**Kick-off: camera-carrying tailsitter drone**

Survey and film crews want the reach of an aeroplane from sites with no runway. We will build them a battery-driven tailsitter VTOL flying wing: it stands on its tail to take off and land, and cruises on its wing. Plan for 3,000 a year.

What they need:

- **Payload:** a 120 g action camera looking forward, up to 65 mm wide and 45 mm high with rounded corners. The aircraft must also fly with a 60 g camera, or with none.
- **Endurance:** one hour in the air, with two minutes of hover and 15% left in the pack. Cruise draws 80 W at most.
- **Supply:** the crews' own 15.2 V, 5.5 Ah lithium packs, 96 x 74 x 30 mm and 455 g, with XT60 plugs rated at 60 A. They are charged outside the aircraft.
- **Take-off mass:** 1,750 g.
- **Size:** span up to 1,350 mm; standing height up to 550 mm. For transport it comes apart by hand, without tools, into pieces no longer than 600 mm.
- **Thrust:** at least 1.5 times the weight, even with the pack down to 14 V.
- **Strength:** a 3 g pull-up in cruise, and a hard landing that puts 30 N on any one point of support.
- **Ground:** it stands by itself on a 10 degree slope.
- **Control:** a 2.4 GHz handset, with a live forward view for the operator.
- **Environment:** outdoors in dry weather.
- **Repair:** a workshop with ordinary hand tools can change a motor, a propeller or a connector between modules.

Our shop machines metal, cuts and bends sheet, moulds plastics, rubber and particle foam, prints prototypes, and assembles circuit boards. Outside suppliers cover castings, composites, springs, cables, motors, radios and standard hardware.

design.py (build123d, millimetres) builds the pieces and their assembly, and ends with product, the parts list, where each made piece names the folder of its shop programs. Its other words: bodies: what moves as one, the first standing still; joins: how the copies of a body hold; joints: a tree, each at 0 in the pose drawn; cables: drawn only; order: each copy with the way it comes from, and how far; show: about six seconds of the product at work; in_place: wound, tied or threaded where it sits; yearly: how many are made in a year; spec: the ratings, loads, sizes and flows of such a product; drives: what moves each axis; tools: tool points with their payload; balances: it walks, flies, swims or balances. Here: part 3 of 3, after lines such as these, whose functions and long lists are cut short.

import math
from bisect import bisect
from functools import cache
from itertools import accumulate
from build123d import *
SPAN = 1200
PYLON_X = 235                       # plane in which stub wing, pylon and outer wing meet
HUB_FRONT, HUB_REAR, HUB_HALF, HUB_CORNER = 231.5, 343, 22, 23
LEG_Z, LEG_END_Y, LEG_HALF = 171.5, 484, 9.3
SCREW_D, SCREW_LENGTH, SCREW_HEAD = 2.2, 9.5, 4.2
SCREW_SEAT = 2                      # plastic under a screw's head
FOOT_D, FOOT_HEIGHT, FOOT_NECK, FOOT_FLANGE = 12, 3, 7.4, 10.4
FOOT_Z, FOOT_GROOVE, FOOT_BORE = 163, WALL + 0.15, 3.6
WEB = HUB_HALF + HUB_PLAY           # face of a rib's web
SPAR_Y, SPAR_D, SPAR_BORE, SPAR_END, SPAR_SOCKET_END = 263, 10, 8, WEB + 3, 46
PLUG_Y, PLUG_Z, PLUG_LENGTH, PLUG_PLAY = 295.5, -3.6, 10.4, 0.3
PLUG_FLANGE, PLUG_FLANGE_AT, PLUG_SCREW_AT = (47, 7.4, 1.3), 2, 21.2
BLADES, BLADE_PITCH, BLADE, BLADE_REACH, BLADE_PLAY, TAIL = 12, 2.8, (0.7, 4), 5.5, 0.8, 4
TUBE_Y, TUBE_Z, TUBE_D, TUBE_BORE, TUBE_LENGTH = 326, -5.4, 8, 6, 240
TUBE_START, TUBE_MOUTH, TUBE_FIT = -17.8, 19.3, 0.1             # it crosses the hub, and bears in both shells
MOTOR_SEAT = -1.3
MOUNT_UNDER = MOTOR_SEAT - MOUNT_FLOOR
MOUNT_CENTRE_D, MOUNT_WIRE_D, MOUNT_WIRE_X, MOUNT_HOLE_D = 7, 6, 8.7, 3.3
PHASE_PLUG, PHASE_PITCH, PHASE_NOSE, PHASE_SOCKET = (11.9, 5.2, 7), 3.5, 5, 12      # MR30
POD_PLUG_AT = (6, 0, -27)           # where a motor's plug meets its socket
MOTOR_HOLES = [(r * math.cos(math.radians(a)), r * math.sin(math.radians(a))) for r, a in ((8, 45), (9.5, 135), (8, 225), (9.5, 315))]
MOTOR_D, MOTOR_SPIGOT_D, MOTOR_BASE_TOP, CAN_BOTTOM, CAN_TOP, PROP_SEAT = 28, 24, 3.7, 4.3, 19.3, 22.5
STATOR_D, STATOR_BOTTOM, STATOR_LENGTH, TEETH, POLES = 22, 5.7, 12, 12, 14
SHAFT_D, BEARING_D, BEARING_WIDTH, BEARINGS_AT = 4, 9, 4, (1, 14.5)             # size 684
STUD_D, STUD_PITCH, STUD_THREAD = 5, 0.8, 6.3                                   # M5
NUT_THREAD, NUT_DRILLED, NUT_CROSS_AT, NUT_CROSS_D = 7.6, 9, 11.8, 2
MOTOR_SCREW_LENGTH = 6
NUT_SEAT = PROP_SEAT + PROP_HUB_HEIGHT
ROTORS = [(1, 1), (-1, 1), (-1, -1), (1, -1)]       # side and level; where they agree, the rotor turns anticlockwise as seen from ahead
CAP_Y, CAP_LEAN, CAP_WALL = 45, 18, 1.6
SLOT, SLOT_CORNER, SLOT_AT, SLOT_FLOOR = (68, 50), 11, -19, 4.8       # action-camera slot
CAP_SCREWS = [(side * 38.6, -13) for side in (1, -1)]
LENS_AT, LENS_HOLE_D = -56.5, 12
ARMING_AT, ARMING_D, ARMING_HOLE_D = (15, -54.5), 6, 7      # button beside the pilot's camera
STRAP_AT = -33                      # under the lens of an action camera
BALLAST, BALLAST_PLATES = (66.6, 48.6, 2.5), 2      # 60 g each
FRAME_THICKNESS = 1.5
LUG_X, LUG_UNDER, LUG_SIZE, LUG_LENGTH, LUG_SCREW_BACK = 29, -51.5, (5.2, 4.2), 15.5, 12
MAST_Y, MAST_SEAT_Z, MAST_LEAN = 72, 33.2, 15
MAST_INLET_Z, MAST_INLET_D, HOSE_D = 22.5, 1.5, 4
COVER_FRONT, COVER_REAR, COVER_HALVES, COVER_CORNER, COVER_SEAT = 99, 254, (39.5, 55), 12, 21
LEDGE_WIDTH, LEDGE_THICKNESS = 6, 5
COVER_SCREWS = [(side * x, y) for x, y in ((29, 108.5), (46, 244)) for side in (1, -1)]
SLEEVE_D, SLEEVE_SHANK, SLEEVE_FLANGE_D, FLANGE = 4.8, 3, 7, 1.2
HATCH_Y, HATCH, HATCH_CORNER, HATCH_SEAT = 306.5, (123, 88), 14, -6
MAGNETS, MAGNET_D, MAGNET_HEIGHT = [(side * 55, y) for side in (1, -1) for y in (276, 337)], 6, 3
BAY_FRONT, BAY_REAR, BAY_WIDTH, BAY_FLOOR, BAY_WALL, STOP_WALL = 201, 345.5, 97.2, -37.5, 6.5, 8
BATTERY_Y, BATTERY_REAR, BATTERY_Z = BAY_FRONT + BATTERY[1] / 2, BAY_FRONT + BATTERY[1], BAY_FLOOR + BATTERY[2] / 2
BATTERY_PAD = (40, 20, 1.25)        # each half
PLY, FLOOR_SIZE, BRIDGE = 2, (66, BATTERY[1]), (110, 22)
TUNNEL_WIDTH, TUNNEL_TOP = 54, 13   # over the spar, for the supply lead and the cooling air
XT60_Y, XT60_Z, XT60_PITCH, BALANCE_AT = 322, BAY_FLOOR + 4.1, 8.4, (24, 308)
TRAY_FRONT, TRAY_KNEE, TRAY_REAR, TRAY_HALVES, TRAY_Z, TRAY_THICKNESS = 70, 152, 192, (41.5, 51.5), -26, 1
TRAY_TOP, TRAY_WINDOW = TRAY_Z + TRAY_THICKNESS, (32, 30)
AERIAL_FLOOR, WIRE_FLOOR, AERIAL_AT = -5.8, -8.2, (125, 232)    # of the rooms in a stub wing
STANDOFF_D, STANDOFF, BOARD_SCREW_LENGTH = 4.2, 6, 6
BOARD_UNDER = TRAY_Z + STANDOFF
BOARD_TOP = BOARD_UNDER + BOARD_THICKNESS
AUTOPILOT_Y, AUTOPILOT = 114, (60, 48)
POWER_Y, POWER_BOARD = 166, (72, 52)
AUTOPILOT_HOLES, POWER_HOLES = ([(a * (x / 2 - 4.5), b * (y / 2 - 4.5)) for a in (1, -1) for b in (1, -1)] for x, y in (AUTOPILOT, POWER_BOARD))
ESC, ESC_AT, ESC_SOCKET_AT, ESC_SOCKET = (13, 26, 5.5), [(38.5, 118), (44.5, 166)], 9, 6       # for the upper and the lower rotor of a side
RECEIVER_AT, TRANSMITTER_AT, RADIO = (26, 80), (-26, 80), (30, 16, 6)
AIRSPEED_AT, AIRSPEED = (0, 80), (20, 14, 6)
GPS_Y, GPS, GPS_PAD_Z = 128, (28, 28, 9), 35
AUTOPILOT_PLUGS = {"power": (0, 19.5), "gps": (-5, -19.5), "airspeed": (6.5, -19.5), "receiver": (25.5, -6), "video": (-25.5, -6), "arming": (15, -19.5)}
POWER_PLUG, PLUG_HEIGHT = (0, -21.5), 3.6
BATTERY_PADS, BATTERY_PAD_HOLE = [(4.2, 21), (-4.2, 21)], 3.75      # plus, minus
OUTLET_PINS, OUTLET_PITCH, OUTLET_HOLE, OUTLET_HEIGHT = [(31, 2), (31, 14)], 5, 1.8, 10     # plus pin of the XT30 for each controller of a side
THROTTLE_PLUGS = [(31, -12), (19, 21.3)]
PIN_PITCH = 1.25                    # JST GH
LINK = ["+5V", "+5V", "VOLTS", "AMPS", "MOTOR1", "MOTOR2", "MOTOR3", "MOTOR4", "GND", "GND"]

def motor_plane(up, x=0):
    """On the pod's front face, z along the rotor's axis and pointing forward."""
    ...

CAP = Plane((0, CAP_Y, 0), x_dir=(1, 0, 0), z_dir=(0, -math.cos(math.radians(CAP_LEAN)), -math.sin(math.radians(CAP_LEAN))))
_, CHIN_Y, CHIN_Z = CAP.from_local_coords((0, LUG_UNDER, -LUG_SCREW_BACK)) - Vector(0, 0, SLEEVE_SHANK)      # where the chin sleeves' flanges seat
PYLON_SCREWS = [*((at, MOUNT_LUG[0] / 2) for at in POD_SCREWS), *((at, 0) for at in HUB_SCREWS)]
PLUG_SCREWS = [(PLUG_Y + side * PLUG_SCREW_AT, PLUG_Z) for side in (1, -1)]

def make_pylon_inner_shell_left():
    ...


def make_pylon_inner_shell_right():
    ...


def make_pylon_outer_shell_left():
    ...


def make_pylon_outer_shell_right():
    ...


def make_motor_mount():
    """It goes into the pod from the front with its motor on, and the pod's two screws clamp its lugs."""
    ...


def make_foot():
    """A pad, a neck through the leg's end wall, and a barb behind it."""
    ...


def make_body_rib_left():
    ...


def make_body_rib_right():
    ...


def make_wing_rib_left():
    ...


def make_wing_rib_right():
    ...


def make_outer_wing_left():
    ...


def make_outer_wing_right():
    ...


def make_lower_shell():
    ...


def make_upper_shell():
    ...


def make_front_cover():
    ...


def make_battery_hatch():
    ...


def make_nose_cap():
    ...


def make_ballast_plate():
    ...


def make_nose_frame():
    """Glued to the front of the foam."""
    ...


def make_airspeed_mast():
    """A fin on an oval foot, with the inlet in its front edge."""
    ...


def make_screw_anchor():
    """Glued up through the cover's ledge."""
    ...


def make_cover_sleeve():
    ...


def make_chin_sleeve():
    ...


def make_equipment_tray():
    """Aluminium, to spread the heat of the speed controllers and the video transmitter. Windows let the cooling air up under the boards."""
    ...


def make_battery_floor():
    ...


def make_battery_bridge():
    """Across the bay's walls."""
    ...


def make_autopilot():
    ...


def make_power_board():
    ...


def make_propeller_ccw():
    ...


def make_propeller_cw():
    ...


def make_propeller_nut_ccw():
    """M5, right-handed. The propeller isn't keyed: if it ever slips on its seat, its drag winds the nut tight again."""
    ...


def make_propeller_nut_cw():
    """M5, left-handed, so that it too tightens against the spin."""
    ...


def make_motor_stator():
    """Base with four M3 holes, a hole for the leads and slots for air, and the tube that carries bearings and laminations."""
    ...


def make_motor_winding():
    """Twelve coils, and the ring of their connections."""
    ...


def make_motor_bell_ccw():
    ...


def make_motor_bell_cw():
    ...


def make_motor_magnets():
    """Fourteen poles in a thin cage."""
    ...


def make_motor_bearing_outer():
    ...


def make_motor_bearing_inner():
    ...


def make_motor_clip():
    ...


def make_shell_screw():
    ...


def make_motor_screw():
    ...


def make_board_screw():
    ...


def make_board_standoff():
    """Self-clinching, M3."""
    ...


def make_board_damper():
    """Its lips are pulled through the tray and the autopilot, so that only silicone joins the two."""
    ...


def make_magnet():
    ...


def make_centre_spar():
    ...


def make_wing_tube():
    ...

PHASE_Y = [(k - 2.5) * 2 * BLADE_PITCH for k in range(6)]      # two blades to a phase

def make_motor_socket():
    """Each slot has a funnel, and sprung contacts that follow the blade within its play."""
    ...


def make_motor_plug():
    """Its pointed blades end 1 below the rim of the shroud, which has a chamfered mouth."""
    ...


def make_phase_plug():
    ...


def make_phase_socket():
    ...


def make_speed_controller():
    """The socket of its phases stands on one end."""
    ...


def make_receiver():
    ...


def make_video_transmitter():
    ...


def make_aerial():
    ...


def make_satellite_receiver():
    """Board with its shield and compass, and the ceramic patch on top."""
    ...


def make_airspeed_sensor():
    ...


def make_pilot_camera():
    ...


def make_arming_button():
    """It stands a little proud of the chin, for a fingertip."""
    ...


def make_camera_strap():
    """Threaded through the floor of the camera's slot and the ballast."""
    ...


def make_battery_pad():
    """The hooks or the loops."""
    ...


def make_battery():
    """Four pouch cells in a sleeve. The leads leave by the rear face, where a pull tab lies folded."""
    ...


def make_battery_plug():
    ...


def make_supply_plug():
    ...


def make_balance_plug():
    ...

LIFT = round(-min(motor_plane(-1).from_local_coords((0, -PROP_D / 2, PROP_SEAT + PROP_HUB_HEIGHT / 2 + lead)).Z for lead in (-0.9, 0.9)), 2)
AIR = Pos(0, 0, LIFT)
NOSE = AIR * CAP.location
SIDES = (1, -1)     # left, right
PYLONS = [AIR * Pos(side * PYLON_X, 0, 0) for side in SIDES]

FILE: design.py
PODS = [AIR * motor_plane(up, side * PYLON_X).location for side, up in ROTORS]
BLADES_UPRIGHT = Rot(0, 0, 90)
CCW, CW = PODS[0::2], PODS[1::2]
DAMPER_SPOTS = [AIR * Pos(x, AUTOPILOT_Y + y, 0) for x, y in AUTOPILOT_HOLES]
STANDOFF_SPOTS = [AIR * Pos(x, POWER_Y + y, 0) for x, y in POWER_HOLES]
ESC_SPOTS = [AIR * Pos(side * ESC_AT[up < 0][0], ESC_AT[up < 0][1], TRAY_TOP) for side, up in ROTORS]
POD_PLUGS = [pod * Pos(*POD_PLUG_AT) * Rot(0, 0, 90) for pod in PODS]
XT60 = AIR * Pos(0, XT60_Y, XT60_Z) * Rot(0, 0, 90)


def facing(side, depth, y, z, way):
    """In a pylon's inner half, at a depth from its plane, with z pointing inboard (way 1) or outboard (-1)."""
    return AIR * Plane((side * (PYLON_X - depth), y, z), x_dir=(0, 1, 0), z_dir=(-side * way, 0, 0)).location


if __name__ == "__main__":
    shell_screw, motor_screw, board_screw, standoff = make_shell_screw(), make_motor_screw(), make_board_screw(), make_board_standoff()
    stator, winding, magnets, clip = make_motor_stator(), make_motor_winding(), make_motor_magnets(), make_motor_clip()
    bearing_outer, bearing_inner, bell_ccw, bell_cw = make_motor_bearing_outer(), make_motor_bearing_inner(), make_motor_bell_ccw(), make_motor_bell_cw()
    propeller_ccw, propeller_cw, nut_ccw, nut_cw = make_propeller_ccw(), make_propeller_cw(), make_propeller_nut_ccw(), make_propeller_nut_cw()
    mount, foot, plug, socket, wing_tube = make_motor_mount(), make_foot(), make_motor_plug(), make_motor_socket(), make_wing_tube()
    anchor, sleeve, magnet, damper, ballast = make_screw_anchor(), make_cover_sleeve(), make_magnet(), make_board_damper(), make_ballast_plate()
    controller, aerial, chin_sleeve = make_speed_controller(), make_aerial(), make_chin_sleeve()
    phase_plug, pod_socket, battery_pad = make_phase_plug(), make_phase_socket(), make_battery_pad()
    assembly = Compound(children=[
        AIR * make_lower_shell(),  # Lower shell-1
        AIR * make_upper_shell(),  # Upper shell-1
        AIR * make_front_cover(),  # Front cover-1
        AIR * make_battery_hatch(),  # Battery hatch-1
        AIR * Pos(0, MAST_Y, MAST_SEAT_Z) * make_airspeed_mast(),  # Airspeed mast-1
        *[AIR * Pos(*at, COVER_SEAT - LEDGE_THICKNESS) * anchor for at in COVER_SCREWS],  # Screw anchor
        *[AIR * Pos(*at, COVER_SEAT + SLEEVE_SHANK) * sleeve for at in COVER_SCREWS],  # Cover sleeve
        *[AIR * Pos(*at, COVER_SEAT + SLEEVE_SHANK + FLANGE) * shell_screw for at in COVER_SCREWS],  # Cover screw
        *[AIR * Pos(*at, HATCH_SEAT - MAGNET_HEIGHT) * magnet for at in MAGNETS],  # Bay magnet
        *[AIR * Pos(*at, HATCH_SEAT) * magnet for at in MAGNETS],  # Hatch magnet
        NOSE * make_nose_frame(),  # Nose frame-1
        NOSE * make_nose_cap(),  # Nose cap-1
        *[NOSE * Pos(*at, FRAME_THICKNESS + SCREW_SEAT) * shell_screw for at in CAP_SCREWS],  # Nose screw
        *[AIR * Pos(side * LUG_X, CHIN_Y, CHIN_Z) * Rot(180, 0, 0) * chin_sleeve for side in SIDES],  # Chin sleeve
        *[AIR * Pos(side * LUG_X, CHIN_Y, CHIN_Z - FLANGE) * Rot(180, 0, 0) * shell_screw for side in SIDES],  # Chin screw
        NOSE * Pos(0, LENS_AT, FRAME_THICKNESS) * make_pilot_camera(),  # Pilot camera-1
        NOSE * Pos(*ARMING_AT, FRAME_THICKNESS) * make_arming_button(),  # Arming button-1
        *[NOSE * Pos(0, SLOT_AT, SLOT_FLOOR + k * BALLAST[2]) * ballast for k in range(BALLAST_PLATES)],  # Ballast plate
        NOSE * Pos(0, STRAP_AT, SLOT_FLOOR - CAP_WALL) * make_camera_strap(),  # Camera strap-1
        AIR * Pos(0, SPAR_Y, 0) * Rot(0, 90, 0) * make_centre_spar(),  # Centre spar-1
        PYLONS[0] * make_body_rib_left(),  # Body rib left-1
        PYLONS[1] * make_body_rib_right(),  # Body rib right-1
        *[facing(side, WEB, PLUG_Y, PLUG_Z, -1) * socket for side in SIDES],  # Motor socket
        *[facing(side, WEB + PLUG_FLANGE_AT, *at, -1) * shell_screw for side in SIDES for at in PLUG_SCREWS],  # Socket screw
        AIR * Pos(0, 0, TRAY_Z) * make_equipment_tray(),  # Equipment tray-1
        AIR * Pos(0, AUTOPILOT_Y, BOARD_UNDER) * make_autopilot(),  # Autopilot-1
        AIR * Pos(0, POWER_Y, BOARD_UNDER) * make_power_board(),  # Power board-1
        *[spot * Pos(0, 0, TRAY_TOP) * damper for spot in DAMPER_SPOTS],  # Board damper
        *[spot * Pos(0, 0, TRAY_Z) * standoff for spot in STANDOFF_SPOTS],  # Board standoff
        *[spot * Pos(0, 0, BOARD_TOP) * board_screw for spot in STANDOFF_SPOTS],  # Board screw with thread lock
        *[spot * controller for spot in ESC_SPOTS],  # Speed controller
        *[spot * Pos(0, ESC_SOCKET_AT, ESC[2] + ESC_SOCKET) * phase_plug for spot in ESC_SPOTS],  # Phase plug
        AIR * Pos(*RECEIVER_AT, TRAY_TOP) * make_receiver(),  # Receiver-1
        AIR * Pos(*TRANSMITTER_AT, TRAY_TOP) * make_video_transmitter(),  # Video transmitter-1
        AIR * Pos(*AIRSPEED_AT, TRAY_TOP) * make_airspeed_sensor(),  # Airspeed sensor-1
        AIR * Pos(0, GPS_Y, GPS_PAD_Z - GPS[2]) * make_satellite_receiver(),  # Satellite receiver-1
        *[AIR * Pos(side * AERIAL_AT[0], AERIAL_AT[1], AERIAL_FLOOR) * aerial for side in SIDES],  # Aerial
        AIR * Pos(0, BAY_FRONT + FLOOR_SIZE[1] / 2, BAY_FLOOR - PLY) * make_battery_floor(),  # Battery floor-1
        AIR * Pos(0, BAY_FRONT + BRIDGE[1] / 2, HATCH_SEAT) * make_battery_bridge(),  # Battery bridge-1
        AIR * Pos(0, BATTERY_Y, BAY_FLOOR) * make_battery(),  # Battery-1
        AIR * Pos(0, BAY_FRONT - BATTERY_PAD[2], BATTERY_Z) * Rot(90, 0, 0) * battery_pad,  # Hook pad-1
        AIR * Pos(0, BAY_FRONT, BATTERY_Z) * Rot(90, 0, 0) * battery_pad,  # Loop pad-1
        XT60 * make_battery_plug(),  # Battery plug-1
        AIR * Pos(*BALANCE_AT, BAY_FLOOR) * make_balance_plug(),  # Balance plug-1
        XT60 * make_supply_plug(),  # Supply plug-1
        PYLONS[0] * make_pylon_inner_shell_left(),  # Pylon inner shell left-1
        PYLONS[0] * make_pylon_outer_shell_left(),  # Pylon outer shell left-1
        PYLONS[1] * make_pylon_inner_shell_right(),  # Pylon inner shell right-1
        PYLONS[1] * make_pylon_outer_shell_right(),  # Pylon outer shell right-1
        *[facing(side, end + SCREW_SEAT, *at, 1) * shell_screw for side in SIDES for at, end in PYLON_SCREWS],  # Pylon screw
        *[facing(side, HUB_HALF, PLUG_Y, PLUG_Z, 1) * plug for side in SIDES],  # Motor plug
        *[facing(side, HUB_HALF - PLUG_FLANGE_AT, *at, 1) * shell_screw for side in SIDES for at in PLUG_SCREWS],  # Plug screw
        *[AIR * Pos(side * PYLON_X, LEG_END_Y, up * FOOT_Z) * Rot(-90, 0, 0) * foot for side, up in ROTORS],  # Foot
        *[spot * pod_socket for spot in POD_PLUGS],  # Motor lead socket
        *[spot * phase_plug for spot in POD_PLUGS],  # Motor lead plug
        *[pod * mount for pod in PODS],  # Motor mount
        *[pod * Pos(*at, MOUNT_UNDER) * Rot(180, 0, 0) * motor_screw for pod in PODS for at in MOTOR_HOLES],  # Motor screw with thread lock
        *[pod * stator for pod in PODS],  # Motor stator
        *[pod * winding for pod in PODS],  # Motor winding
        *[pod * Pos(0, 0, z) * bearing_outer for pod in PODS for z in BEARINGS_AT],  # Motor bearing outer ring
        *[pod * Pos(0, 0, z) * bearing_inner for pod in PODS for z in BEARINGS_AT],  # Motor bearing inner ring
        *[pod * magnets for pod in PODS],  # Motor magnets
        *[pod * Pos(0, 0, BEARINGS_AT[0] - 0.6) * clip for pod in PODS],  # Motor clip
        *[pod * BLADES_UPRIGHT * bell_ccw for pod in CCW],  # Motor bell CCW
        *[pod * BLADES_UPRIGHT * bell_cw for pod in CW],  # Motor bell CW
        *[pod * BLADES_UPRIGHT * Pos(0, 0, PROP_SEAT) * propeller_ccw for pod in CCW],  # Propeller CCW
        *[pod * BLADES_UPRIGHT * Pos(0, 0, PROP_SEAT) * propeller_cw for pod in CW],  # Propeller CW
        *[pod * BLADES_UPRIGHT * Pos(0, 0, NUT_SEAT) * nut_ccw for pod in CCW],  # Propeller nut CCW
        *[pod * BLADES_UPRIGHT * Pos(0, 0, NUT_SEAT) * nut_cw for pod in CW],  # Propeller nut CW
        AIR * make_outer_wing_left(),  # Outer wing left-1
        AIR * make_outer_wing_right(),  # Outer wing right-1
        PYLONS[0] * make_wing_rib_left(),  # Wing rib left-1
        PYLONS[1] * make_wing_rib_right(),  # Wing rib right-1
        *[facing(side, -TUBE_START, TUBE_Y, TUBE_Z, -1) * wing_tube for side in SIDES],  # Wing tube
    ])


# ================================================================ Wiring
def lead(d, finish, *corners):
    """A wire along straight runs between these points of the airframe, with a bend at each."""
    points = [Vector(*p) + Vector(0, 0, LIFT) for p in corners]
    ways = [(b - a).normalized() for a, b in zip(points, points[1:])]
    needs = [0, *(math.tan(math.radians(a.get_angle(b)) / 2) + 1e-3 for a, b in zip(ways, ways[1:])), 0]
    radii = [0.98 * (b - a).length / (m + n) if m + n else 0 for a, b, m, n in zip(points, points[1:], needs, needs[1:])]
    through = [(points[0], ways[0])]
    for k in range(1, len(points) - 1):
        reach = needs[k] * min(radii[k - 1], radii[k], 8 * d + 6)
        through += [(points[k] - ways[k - 1] * reach, ways[k - 1]), (points[k] + ways[k] * reach, ways[k])]
    through.append((points[-1], ways[-1]))
    kept = [spot for spot, before in zip(through, [None, *through]) if before is None or spot is through[-1] or min((spot[0] - p).length for p in (before[0], points[-1])) > 1.5]
    return {"d": d, "finish": finish, "through": [["frame", [round(v, 2) for v in p], [round(v, 3) for v in way]] for p, way in kept]}


PHASE_D, PHASE_FINISH = 2.3, ("black silicone", "red silicone", "yellow silicone")
POLES_FINISH = ("red silicone", "black silicone")
RADIO_Z, PLUG_TOP, ESC_TOP = TRAY_TOP + RADIO[2] / 2, BOARD_TOP + PLUG_HEIGHT, TRAY_TOP + ESC[2]


def pylon_phases(side, up):
    """From the plug in the hub, up or down the strut, to a socket in the pod; loops in hub and leg let both come out of their openings.
    From there the motor's own leads pass the mount's slot and the motor's base to the windings."""
    pod, x = motor_plane(up, side * PYLON_X), side * PYLON_X
    local = lambda *point: tuple(pod.from_local_coords(point))
    for k in range(3):
        y, turn = PLUG_Y + PHASE_Y[k + 3 * (up < 0)], math.radians(120 * (k - 1))
        at, lane = (MOUNT_WIRE_X + 1.33 * math.cos(turn), 1.33 * math.sin(turn)), x + 2.5 * (-1, 1, 0)[k]
        pin, level = (POD_PLUG_AT[0], PHASE_PITCH * (k - 1)), POD_PLUG_AT[2]
        yield lead(PHASE_D, PHASE_FINISH[k], (x - side * (HUB_HALF - PLUG_LENGTH - TAIL), y, PLUG_Z), (x + side * 12, y, PLUG_Z), (x + side * 12, y, up * 9), (x + side, y, up * 26),
                   (x + side, 296 + 2.4 * k, up * 60), (lane, 296 + 2.4 * k, up * 110), (lane, 296 + 2.4 * k, up * 141), (lane, 330, up * 147), (lane, 330, up * 165),
                   local(*pin, level - PHASE_SOCKET - 7), local(*pin, level - PHASE_SOCKET))
        yield lead(PHASE_D, PHASE_FINISH[k], local(*pin, level + PHASE_PLUG[2]), local(*pin, level + PHASE_PLUG[2] + 3), local(*at, MOUNT_UNDER - 3), local(*at, STATOR_BOTTOM - 1.3))


def body_phases(side):
    """From the plug on each speed controller, past the battery bay, under the spar and along the stub wing to the socket."""
    end, top = PYLON_X - WEB - PLUG_LENGTH - TAIL, ESC_TOP + ESC_SOCKET + PHASE_PLUG[2]
    for k in range(6):
        (middle, start), level, lane = ESC_AT[k // 3], k // 3, k % 3
        pin, x, y, z = middle - PHASE_PITCH * (lane - 1), 70.5 - 2.5 * lane, PLUG_Y + PHASE_Y[k], -7.4 - 2.6 * level
        high = 5.5 - 3.5 * level
        corners = [(pin, start + ESC_SOCKET_AT, top), (pin, start + ESC_SOCKET_AT, high), (x - 8, 200, high), (x, 240, z), (x, SPAR_Y + 6, z), (x, y + 3, PLUG_Z + 0.2),
                   (100, y, PLUG_Z), (end, y, PLUG_Z)]
        yield lead(PHASE_D, PHASE_FINISH[lane], *[(side * a, b, c) for a, b, c in corners])


def controller_leads(side):
    """Each speed controller's own leads: plus and minus to an XT30 on the power board, and the throttle's signal and ground to a JST GH."""
    for (x, y), (outlet_x, outlet_y), (plug_x, plug_y) in zip(ESC_AT, OUTLET_PINS, THROTTLE_PLUGS):
        for pole, finish in enumerate(POLES_FINISH):
            start, end, high = (outlet_x, POWER_Y + outlet_y - pole * OUTLET_PITCH), (x + 3 - 6 * pole, y - 9), BOARD_TOP + OUTLET_HEIGHT + 9.5 - 2.2 * pole
            yield lead(2, finish, *[(side * a, b, c) for a, b, c in ((*start, BOARD_TOP + OUTLET_HEIGHT), (*start, high), (*end, high), (*end, ESC_TOP))])
        for core, finish in enumerate(("white silicone", "black silicone")):
            start, end, high = (plug_x + PIN_PITCH * (core - 0.5), POWER_Y + plug_y), (x - 3 + PIN_PITCH * core, y - 3), PLUG_TOP + 9
            yield lead(1, finish, *[(side * a, b, c) for a, b, c in ((*start, PLUG_TOP), (*start, high), (*end, high), (*end, ESC_TOP))])


def ribbon(ways, across, *corners):
    """The cores of a plug's cable, side by side; plus is red and ground is black."""
    for k in range(ways):
        shift = Vector(*across) * PIN_PITCH * (k - (ways - 1) / 2)
        yield lead(1, {0: "red silicone", ways - 1: "black silicone"}.get(k, "white silicone"), *[Vector(*p) + shift for p in corners])


def plug_top(name):
    return (AUTOPILOT_PLUGS[name][0], AUTOPILOT_Y + AUTOPILOT_PLUGS[name][1], PLUG_TOP)


def arch(ways, across, start, end):
    return ribbon(ways, across, start, (*start[:2], PLUG_TOP + 10), (*end[:2], PLUG_TOP + 10), end)

def wiring():
    # The supply lead passes beside the hatch's keel. It and the pack's lead are long enough to lift the XT60 pair out of the bay and part it with two hands
    for pole, ((x, y), finish) in enumerate(zip(BATTERY_PADS, POLES_FINISH)):
        lane, pin, high = 23 - 4.5 * pole, XT60_Y + XT60_PITCH * (0.5 - pole), TUNNEL_TOP - 4
        yield lead(3.5, finish, (x, POWER_Y + y, BOARD_TOP), (x, POWER_Y + y, high), (lane, SPAR_Y - 22, high), (lane, SPAR_Y + 16, high), (lane + 20, pin - 22, -12), (lane + 20, pin, XT60_Z), (16, pin, XT60_Z))
        yield lead(3.5, finish, (-lane - 17, BATTERY_REAR, -20), (-lane - 17, BATTERY_REAR + 8, -20), (-lane - 17, pin, XT60_Z), (-9, pin, XT60_Z))
    yield from ribbon(5, (1, 0, 0), (BALANCE_AT[0], BATTERY_REAR, -14), (BALANCE_AT[0], BATTERY_REAR + 11, -14), (BALANCE_AT[0], BATTERY_REAR + 18, BAY_FLOOR + 2.3),
                      (BALANCE_AT[0], BALANCE_AT[1] - 4, BAY_FLOOR + 2.3))
    for side in SIDES:
        yield from controller_leads(side)
        yield from body_phases(side)
    for side, up in ROTORS:
        yield from pylon_phases(side, up)
    radio_top, gps = TRAY_TOP + RADIO[2], plug_top("gps")
    yield from arch(len(LINK), (-1, 0, 0), plug_top("power"), (POWER_PLUG[0], POWER_Y + POWER_PLUG[1], PLUG_TOP))
    yield from arch(4, (-1, 0, 0), plug_top("airspeed"), (6.5, AIRSPEED_AT[1], TRAY_TOP + AIRSPEED[2]))
    yield from arch(4, (0, -1, 0), plug_top("receiver"), (RECEIVER_AT[0] + 12, RECEIVER_AT[1], radio_top))
    yield from arch(4, (0, 1, 0), plug_top("video"), (TRANSMITTER_AT[0] - 12, TRANSMITTER_AT[1], radio_top))
    # The satellite receiver's lead has slack for lifting the cover
    yield from ribbon(6, (-1, 0, 0), gps, *((gps[0], y, z) for y, z in ((gps[1], 4), (175, 4), (175, 16), (GPS_Y + 8, 16), (GPS_Y + 8, GPS_PAD_Z - GPS[2]))))
    yield from ribbon(3, (1, 0, 0), CAP.from_local_coords((0, LENS_AT, FRAME_THICKNESS)), CAP.from_local_coords((0, LENS_AT, -9)), (-8, TRAY_FRONT - 2, -38),
                      (-16, TRAY_FRONT - 9, -31), (-20, TRAY_FRONT - 9, RADIO_Z), (-20, TRANSMITTER_AT[1] - RADIO[1] / 2, RADIO_Z))
    arming = plug_top("arming")
    yield from ribbon(3, (1, 0, 0), CAP.from_local_coords((*ARMING_AT, FRAME_THICKNESS)), CAP.from_local_coords((*ARMING_AT, -9)), (arming[0], TRAY_FRONT - 6, -38),
                      (arming[0], TRAY_FRONT - 6, PLUG_TOP + 10), (*arming[:2], PLUG_TOP + 10), arming)
    for side, (x, y) in zip(SIDES, (RECEIVER_AT, TRANSMITTER_AT)):
        yield lead(1.2, "grey plastic", (x + side * 12, y + RADIO[1] / 2, RADIO_Z), (x + side * 12, y + RADIO[1] / 2 + 6, RADIO_Z), (side * 50, 110, -10), (side * 62, 190, -3),
                   (side * 85, AERIAL_AT[1] - 14, -3), (side * (AERIAL_AT[0] - 18), AERIAL_AT[1], AERIAL_FLOOR + 1.4))
    yield lead(HOSE_D, "clear silicone", (0, MAST_Y, MAST_SEAT_Z + 19.5), (0, MAST_Y, 20), (*AIRSPEED_AT, -4), (*AIRSPEED_AT, TRAY_TOP + AIRSPEED[2] + 1))


# ================================================================ Product
def copies(name, numbers):
    return [f"{name}-{n}" for n in numbers]


def made(folder, material, finish, **more):
    return {"folder": folder, "material": material, "finish": finish, **more}


def bought(name, material, finish, grams, **more):
    return {"bought": name, "material": material, "finish": finish, "grams": grams, **more}


def thread(male, d, pitch, start, end, at=(0, 0), left=False):
    return {"male": male, "d": d, "pitch": pitch, "from": [*at, start], "to": [*at, end], "left": left}


def rotor_copy(name, k):
    """Bell, propeller or nut of rotor k, which counts from 1."""
    return f"{name} {'CCW' if k % 2 else 'CW'}-{(k + 1) // 2}"


def spinning(k):
    return [rotor_copy("Motor bell", k), f"Motor magnets-{k}", f"Motor clip-{k}", *copies("Motor bearing inner ring", (2 * k - 1, 2 * k))]


def standing(k):
    return [f"Motor stator-{k}", f"Motor winding-{k}", *copies("Motor bearing outer ring", (2 * k - 1, 2 * k))]


def put(names, way=None, travel=40):
    return {"put": names if isinstance(names, list) else [names], **({"from": [round(v, 4) for v in way], "travel": travel} if way else {})}


def group(name, *steps):
    return {"group": name, "steps": list(steps)}


UP, DOWN, FORWARD = (0, 0, 1), (0, 0, -1), tuple(CAP.z_dir)
FOUR = range(1, 5)
PLATES = copies("Ballast plate", range(1, BALLAST_PLATES + 1))
ROTOR_NAMES = [f"{'upper' if up > 0 else 'lower'} {'left' if side > 0 else 'right'} rotor" for side, up in ROTORS]
ROTOR_AXES = [motor_plane(up).z_dir for _, up in ROTORS]
HANDS = [(1, 1, "left", (1, 4)), (2, -1, "right", (2, 3))]       # number, side, name, rotors
MOTOR = "brushless outrunner motor 2212, 750 rpm/V, 0.2 ohm, 250 W, sensorless, with M5 stud"
PACK = "lithium polymer battery 4S 15.2 V 5.5 Ah with XT60 and balance leads and pull tab"
PAD = "self-adhesive hook-and-loop pad 40 x 20"
MR30 = "MR30 three-pole plug, 30 A"
TAPPING = {"bought": f"TAPPING {SCREW_D}x{SCREW_LENGTH}", "finish": "blackened steel"}
# Newtons: on an outer wing in a pull-up of 3 g, and where it acts; of one rotor at full power; on a foot in a hard landing
WING_LIFT, LIFT_AT, THRUST, LANDING = 15, (390, 268), 11.1, 30
WHITE, BLACK = "#f1f1f1 plastic", "#202022 plastic"
STUD, LEFT_STUD = ([thread(True, STUD_D, STUD_PITCH, NUT_SEAT - 1.5, NUT_SEAT + STUD_THREAD, left=left)] for left in (False, True))
TAPPED, LEFT_TAPPED = ([thread(False, STUD_D, STUD_PITCH, 0, NUT_THREAD, left=left)] for left in (False, True))


def motor_steps(k):
    back = -ROTOR_AXES[k - 1]
    return group(f"motor {k}", put(standing(k) + spinning(k)), put(f"Motor mount-{k}", back, 20), put(copies("Motor screw with thread lock", range(4 * k - 3, 4 * k + 1)), back, 15))


def module_steps(n, side, hand, rotors):
    """Each pylon and each wing is built aside, then pushed on along the span."""
    out, inboard = (side, 0, 0), (-side, 0, 0)
    return [*map(motor_steps, rotors),
            group(f"{hand} pylon", put(f"Pylon inner shell {hand}-1"), put(copies("Foot", rotors), out), put(f"Pylon outer shell {hand}-1", out),
                  put(f"Motor plug-{n}", inboard), put(copies("Plug screw", (2 * n - 1, 2 * n)), inboard),
                  *(put(name, ROTOR_AXES[k - 1], 60) for k in rotors for name in (f"Motor lead socket-{k}", f"Motor lead plug-{k}", f"@motor {k}")),
                  put(copies("Pylon screw", range(6 * n - 5, 6 * n + 1)), inboard)),
            put(f"@{hand} pylon", out, 70),
            group(f"{hand} wing", put(f"Outer wing {hand}-1"), put(f"Wing tube-{n}", DOWN), put(f"Wing rib {hand}-1", inboard, 70)),
            put(f"@{hand} wing", out, 70)]


def module_joins(n, side, hand, rotors):
    """A pylon's shells are cemented along their seam; its motors, and its plug with the loom, come out from outside. The wing's snaps hold the pylon in as well."""
    rib, inner, outer, root, wing = (f"{name} {hand}-1" for name in ("Body rib", "Pylon inner shell", "Pylon outer shell", "Wing rib", "Outer wing"))
    return [[rib, "Centre spar-1", "glue"], [rib, "Lower shell-1", "glue"], [rib, "Upper shell-1", "glue"], [inner, outer, "glue"], [outer, rib, "snap"],
            [f"Wing tube-{n}", wing, "glue"], [f"Wing tube-{n}", root, "glue"], [root, wing, "glue"], [root, rib, "snap"]]


def spin(*degrees):
    """Each rotor in its own direction."""
    return {name: turn * (1 if k % 2 == 0 else -1) for k, (name, turn) in enumerate(zip(ROTOR_NAMES, degrees))}


product = {
    "name": "Tailsitter VTOL flying wing drone",
    "yearly": 3000,
    "pieces": {
        "Lower shell": made("lower_shell", "foam", WHITE),
        "Upper shell": made("upper_shell", "foam", WHITE),
        "Front cover": made("front_cover", "foam", WHITE),
        "Battery hatch": made("battery_hatch", "foam", WHITE),
        "Outer wing left": made("outer_wing_left", "foam", WHITE),
        "Outer wing right": made("outer_wing_right", "foam", WHITE),
        "Airspeed mast": made("airspeed_mast", "ASA", WHITE),
        "Nose cap": made("nose_cap", "ASA", BLACK),
        "Nose frame": made("nose_frame", "ABS", BLACK),
        "Screw anchor": made("screw_anchor", "ABS", WHITE),
        "Cover sleeve": made("cover_sleeve", "ABS", WHITE),
        "Chin sleeve": made("chin_sleeve", "ABS", WHITE),
        "Body rib left": made("body_rib_left", "PA6-GF30", BLACK),
        "Body rib right": made("body_rib_right", "PA6-GF30", BLACK),
        # Of the hub's material, which hardly swells in damp air, so that their pins keep their pitch
        "Wing rib left": made("wing_rib_left", "PC-ABS", BLACK),
        "Wing rib right": made("wing_rib_right", "PC-ABS", BLACK),
        "Pylon inner shell left": made("pylon_inner_shell_left", "PC-ABS", BLACK),
        "Pylon inner shell right": made("pylon_inner_shell_right", "PC-ABS", BLACK),
        "Pylon outer shell left": made("pylon_outer_shell_left", "PC-ABS", BLACK),
        "Pylon outer shell right": made("pylon_outer_shell_right", "PC-ABS", BLACK),
        "Motor mount": made("motor_mount", "PA6-GF30", BLACK),
        "Foot": made("foot", "TPE", "black rubber"),
        "Propeller CCW": made("propeller_ccw", "PA6-GF30", "#38383a plastic"),
        "Propeller CW": made("propeller_cw", "PA6-GF30", "#38383a plastic"),
        "Propeller nut CCW": made("propeller_nut_ccw", "aluminium 6061-T6", "aluminium", threads=TAPPED),
        "Propeller nut CW": made("propeller_nut_cw", "aluminium 6061-T6", "aluminium", threads=LEFT_TAPPED),
        "Ballast plate": made("ballast_plate", "steel DC01", "black paint"),
        "Equipment tray": made("equipment_tray", "aluminium 5052-H32", "aluminium"),
        "Battery floor": made("battery_floor", "plywood", "plywood"),
        "Battery bridge": made("battery_bridge", "plywood", "plywood"),
        "Autopilot": made("autopilot", "FR4", "green plastic"),
        "Power board": made("power_board", "FR4", "green plastic"),
        "Motor stator": bought(MOTOR, "steel", "#77777a paint", 17, threads=[thread(False, 3, 0.5, MOTOR_SEAT, MOTOR_BASE_TOP, at) for at in MOTOR_HOLES]),
        "Motor winding": bought(MOTOR, "copper", "copper", 9),
        "Motor bearing outer ring": bought(MOTOR, "steel", "steel", 0.7),
        "Motor bearing inner ring": bought(MOTOR, "steel", "steel", 0.3),
        "Motor magnets": bought(MOTOR, "neodymium", "nickel", 8),
        "Motor clip": bought(MOTOR, "spring steel", "blackened steel", 0.06),
        "Motor bell CCW": bought(MOTOR, "steel", "steel", 16, threads=STUD),
        "Motor bell CW": bought(MOTOR, "steel", "steel", 16, threads=LEFT_STUD),
        "Speed controller": bought("brushless speed controller 30 A, 2 to 4 cells, sensorless, current limit set to 13 A, with XT30 lead and MR30 socket", "plastic", "#18305a plastic", 10),
        "Phase plug": bought(MR30, "nylon", "yellow plastic", 1.2),
        "Motor lead plug": bought(MR30, "nylon", "yellow plastic", 1.2),
        "Motor lead socket": bought("MR30 three-pole socket, 30 A", "nylon", "yellow plastic", 1.2),
        "Motor socket": bought("flanged blade socket, 12 ways, 2.8 mm pitch, 10 A a blade", "nylon", "black plastic", 5),
        "Motor plug": bought("flanged, shrouded blade plug, 12 ways, 2.8 mm pitch, 10 A a blade", "nylon", "black plastic", 7),
        # The pack is charged outside the aircraft. Its two plugs hang on its leads, and lie on the bay's floor behind it
        "Battery": bought(PACK, "plastic", "#2b2f3a plastic", 455),
        "Battery plug": bought(PACK, "nylon", "yellow plastic", 4),
        "Balance plug": bought(PACK, "nylon", "white plastic", 1),
        "Supply plug": bought("XT60 plug, male, 60 A", "nylon", "yellow plastic", 4),
        "Hook pad": bought(PAD, "fabric", "#18181a fabric", 0.4),
        "Loop pad": bought(PAD, "fabric", "#18181a fabric", 0.4),
        "Camera strap": bought("hook-and-loop strap 14 x 300", "fabric", "#18181a fabric", 1.5, flexible=True),
        "Pilot camera": bought("pilot-view camera 14 mm, 5 V 0.1 A", "plastic", "black plastic", 4),
        "Arming button": bought("push button 8 x 8 with lamp, normally open, 3.3 V", "plastic", "red plastic", 1),
        "Video transmitter": bought("video transmitter 5.8 GHz, 5 V 0.5 A", "plastic", "red plastic", 7),
        "Receiver": bought("control and telemetry receiver 2.4 GHz, 5 V 0.2 A", "plastic", "black plastic", 6),
        "Aerial": bought("self-adhesive printed dipole aerial, 2.4 and 5.8 GHz", "plastic", "black plastic", 1),
        "Satellite receiver": bought("GNSS receiver with compass and patch aerial, 3.6 to 5.5 V 0.05 A", "plastic", "#b9a189 plastic", 14),
        "Airspeed sensor": bought("differential pressure sensor module, I2C, 3.3 to 5.5 V", "plastic", "blue plastic", 3),
        # The spar's lengthwise plies carry the wings' bending, and its crossed plies the pylons' torque
        "Centre spar": bought("carbon fibre tube 10 x 8, roll-wrapped, half unidirectional plies at 0 degrees, half at +/-45 degrees", "carbon fibre", "black plastic", 18),
        "Wing tube": bought("carbon fibre tube 8 x 6", "carbon fibre", "black plastic", 8.2),
        "Board damper": bought("silicone damping ball 11 x 5, thin-walled, 30 Shore A, for holes of 4", "silicone", "blue rubber", 0.25),
        "Bay magnet": {"bought": f"MAGNET {MAGNET_D}x{MAGNET_HEIGHT}"},
        "Hatch magnet": {"bought": f"MAGNET {MAGNET_D}x{MAGNET_HEIGHT}"},
        "Cover screw": TAPPING,
        "Nose screw": TAPPING,
        "Chin screw": TAPPING,
        "Pylon screw": TAPPING,
        "Socket screw": TAPPING,
        "Plug screw": TAPPING,
        "Motor screw with thread lock": {"bought": f"ISO7380 M3x{MOTOR_SCREW_LENGTH}"},
        "Board screw with thread lock": {"bought": f"ISO7380 M3x{BOARD_SCREW_LENGTH}"},
        "Board standoff": {"bought": f"STANDOFF M3x{STANDOFF}"},
    },
    "bodies": {"frame": ["Lower shell-1"], **{ROTOR_NAMES[k - 1]: [*spinning(k), rotor_copy("Propeller", k), rotor_copy("Propeller nut", k)] for k in FOUR}},
    "joints": [{"name": name, "type": "hinge", "on": "frame", "moves": name, "at": list((pod * Pos(0, 0, BEARINGS_AT[1])).position), "axis": list(axis)}
               for name, pod, axis in zip(ROTOR_NAMES, PODS, ROTOR_AXES)],
    # Direct drive: 0.0127 N m an ampere, so 10 A lasting and 13 A at the controller's limit. Hover takes 0.07 N m at 6,500 rpm for 4.9 N a rotor, 255 W in all.
    # That limit holds full throttle to 9,900 rpm and 11.1 N on a charged pack; it settles at 9,500 rpm and 10.5 N at 15.2 V, and at 9.1 N, 1.85 times the weight, at 14 V
    "drives": [{"joint": ROTOR_NAMES[k - 1], "by": [f"Motor stator-{k}", rotor_copy("Motor bell", k)], "rated": 0.12, "peak": 0.165, "speed": 60000} for k in FOUR],
    "tools": [{"on": "Nose cap-1", "at": list((NOSE * Pos(0, SLOT_AT, SLOT_FLOOR)).position), "payload_kg": 0.12}],
    "balances": True,
    "joins": [
        ["Upper shell-1", "Lower shell-1", "glue"], ["Centre spar-1", "Lower shell-1", "glue"], ["Centre spar-1", "Upper shell-1", "glue"],
        ["Equipment tray-1", "Lower shell-1", "glue"], ["Battery floor-1", "Lower shell-1", "glue"], ["Airspeed mast-1", "Upper shell-1", "glue"],
        ["Nose frame-1", "Lower shell-1", "glue"], ["Nose frame-1", "Upper shell-1", "glue"], ["Pilot camera-1", "Nose frame-1", "glue"], ["Arming button-1", "Nose frame-1", "glue"],
        ["Satellite receiver-1", "Front cover-1", "glue"], ["Battery bridge-1", "Lower shell-1", "glue"],
        # Plugs grip by their sprung contacts and are parted by hand; the strap closes on itself with hooks and loops
        ["Supply plug-1", "Battery plug-1", "press"],
        *(join for k in FOUR for join in ([f"Phase plug-{k}", f"Speed controller-{k}", "press"], [f"Motor lead plug-{k}", f"Motor lead socket-{k}", "press"])),
        *(["Camera strap-1", copy, "tie"] for copy in ("Nose cap-1", PLATES[-1])),
        ["Hook pad-1", "Lower shell-1", "glue"], ["Loop pad-1", "Battery-1", "glue"],
        *(join for k in FOUR for join in ([f"Board standoff-{k}", "Equipment tray-1", "press"], [f"Board damper-{k}", "Equipment tray-1", "snap"], [f"Board damper-{k}", "Autopilot-1", "snap"])),
        # These units sit on double-sided thermal tape
        *([unit, "Equipment tray-1", "glue"] for unit in [*copies("Speed controller", FOUR), "Receiver-1", "Video transmitter-1", "Airspeed sensor-1"]),
        *([copy, "Lower shell-1", "glue"] for name in ("Aerial", "Chin sleeve") for copy in copies(name, (1, 2))),
        *(join for k in FOUR for join in ([f"Screw anchor-{k}", "Upper shell-1", "glue"], [f"Cover sleeve-{k}", "Front cover-1", "glue"], [f"Bay magnet-{k}", "Lower shell-1", "glue"],
                                          [f"Hatch magnet-{k}", "Battery hatch-1", "glue"], [f"Hatch magnet-{k}", f"Bay magnet-{k}", "magnet"])),
        *(join for hand in HANDS for join in module_joins(*hand)),
    ],
    # Rails
    #   15.2 V (17.4 V charged), 17 A in hover, 52.5 A at most: battery > XT60, which is the only power switch > 12 AWG leads > power board (shunts, suppressor, capacitors, a fuse for each motor).
    #     The pack has no protection of its own: the autopilot reads its voltage, and returns and lands before it is flat
    #   5 V, 1.2 A drawn: step-down converter on the power board, limited against short circuit > 10-way flat cable > autopilot > receiver, video transmitter
    #   4.6 V, 0.36 A: a diode from that rail, or on the bench one from the USB socket > satellite receiver, airspeed sensor, regulator. USB feeds nothing else
    #   3.3 V, 0.3 A: regulator on the autopilot, for its controller, gyro, barometer, log memory, arming button, lamps and buzzer
    # Motors: 20 A fuse > XT30 > two 16 AWG wires > 30 A speed controller, limited to 13 A, with a throttle lead from the power board > MR30 > three 18 AWG phases >
    #   the rib's socket and the pylon's plug, two 10 A blades a phase > strut > MR30 in the pod > motor. They are sensorless, and coast without braking,
    #   so that no torque undoes a propeller's nut; the handset disarms them, and they get no throttle until the arming button has been held, anew after each disarming. In hover the controllers lose about 1 W each into the tray.
    # Sensors: satellite receiver and compass (serial, I2C), airspeed sensor (I2C; a hose from the mast is pushed over its nipple, and its static side is open to the bay),
    #   current and voltage (flat cable), pilot's camera (5 V, video and ground from the transmitter)
    "cables": list(wiring()),
    "order": [
        put("Lower shell-1"),
        put(["Battery floor-1", *copies("Bay magnet", FOUR), *copies("Aerial", (1, 2))], UP, 60),
        put("Hook pad-1", (0, 1, 0), 10), put("Battery bridge-1", UP),
        group("tray", put("Equipment tray-1"), put(copies("Board standoff", FOUR), DOWN, 20), put(copies("Board damper", FOUR), UP, 20),
              put(["Autopilot-1", "Power board-1"], UP, 20), put(copies("Board screw with thread lock", FOUR), UP, 20),
              put([*copies("Speed controller", FOUR), "Receiver-1", "Video transmitter-1", "Airspeed sensor-1"], UP, 30)),
        put("@tray", UP, 60),
        *(group(f"{hand} rib", put(f"Body rib {hand}-1"), put(f"Motor socket-{n}", (side, 0, 0), 60), put(copies("Socket screw", (2 * n - 1, 2 * n)), (side, 0, 0), 60))
          for n, side, hand, _ in HANDS),
        group("spar", put("Centre spar-1"), *(put(f"@{hand} rib", (side, 0, 0), 50) for _, side, hand, _ in HANDS)),
        put("@spar", UP), put(copies("Phase plug", FOUR), UP),
        group("top", put("Upper shell-1"), put(copies("Screw anchor", FOUR), DOWN), put("Airspeed mast-1", UP)),
        put("@top", UP, 70),
        put("Nose frame-1", FORWARD), put(copies("Chin sleeve", (1, 2)), DOWN, 20), put(copies("Chin screw", (1, 2)), DOWN, 20), put(["Pilot camera-1", "Arming button-1"], FORWARD),
        group("cap", put("Nose cap-1"), *(put(plate, FORWARD, 60) for plate in PLATES), {"put": ["Camera strap-1"], "in_place": "threaded"}),
        put("@cap", FORWARD), put(copies("Nose screw", (1, 2)), FORWARD),
        group("cover", put("Front cover-1"), put(copies("Cover sleeve", FOUR), UP), put("Satellite receiver-1", DOWN)),
        put("@cover", UP, 50), put(copies("Cover screw", FOUR), UP),
        *(step for hand in HANDS for step in module_steps(*hand)),
        *(put(rotor_copy(name, k), ROTOR_AXES[k - 1], 30) for k in FOUR for name in ("Propeller", "Propeller nut")),
        group("pack", put("Battery-1"), put("Loop pad-1", (0, -1, 0), 10)),
        {"put": ["@pack"], "path": [[0, 57, 0], [0, 11.6, 1.7], [0, 0, 80]]},
        group("plugs", put("Battery plug-1"), put("Supply plug-1", (1, 0, 0), 20)),
        put("@plugs", UP, 80), put("Balance plug-1", UP, 80),
        group("hatch", put("Battery hatch-1"), put(copies("Hatch magnet", FOUR), DOWN, 20)),
        put("@hatch", UP, 50),
    ],
    "show": [{"move": spin(360, 360, 360, 360), "seconds": 1.5}, {"move": spin(1800, 1800, 1800, 1800), "seconds": 1.5, "steady": True},
             {"move": spin(2880, 2880, 3600, 3600), "seconds": 1.5, "steady": True}, {"move": spin(4680, 3960, 5400, 4680), "seconds": 1.5, "steady": True}],
    "spec": {"grams": 1750, "size": [SPAN, LEG_END_Y + FOOT_HEIGHT, None], "volts": 15.2, "watts": 80, "run_hours": 1, "use": "outdoor", "rpm": 6500,
             "loads": [*({"on": f"Outer wing {hand}-1", "newtons": WING_LIFT, "way": UP, "at": [side * LIFT_AT[0], LIFT_AT[1], LIFT]} for _, side, hand, _ in HANDS),
                       *({"on": f"Motor stator-{k}", "newtons": THRUST, "way": list(ROTOR_AXES[k - 1])} for k in FOUR),
                       *({"on": f"Foot-{k}", "newtons": LANDING, "way": [0, -1, 0]} for k in FOUR)]},
}
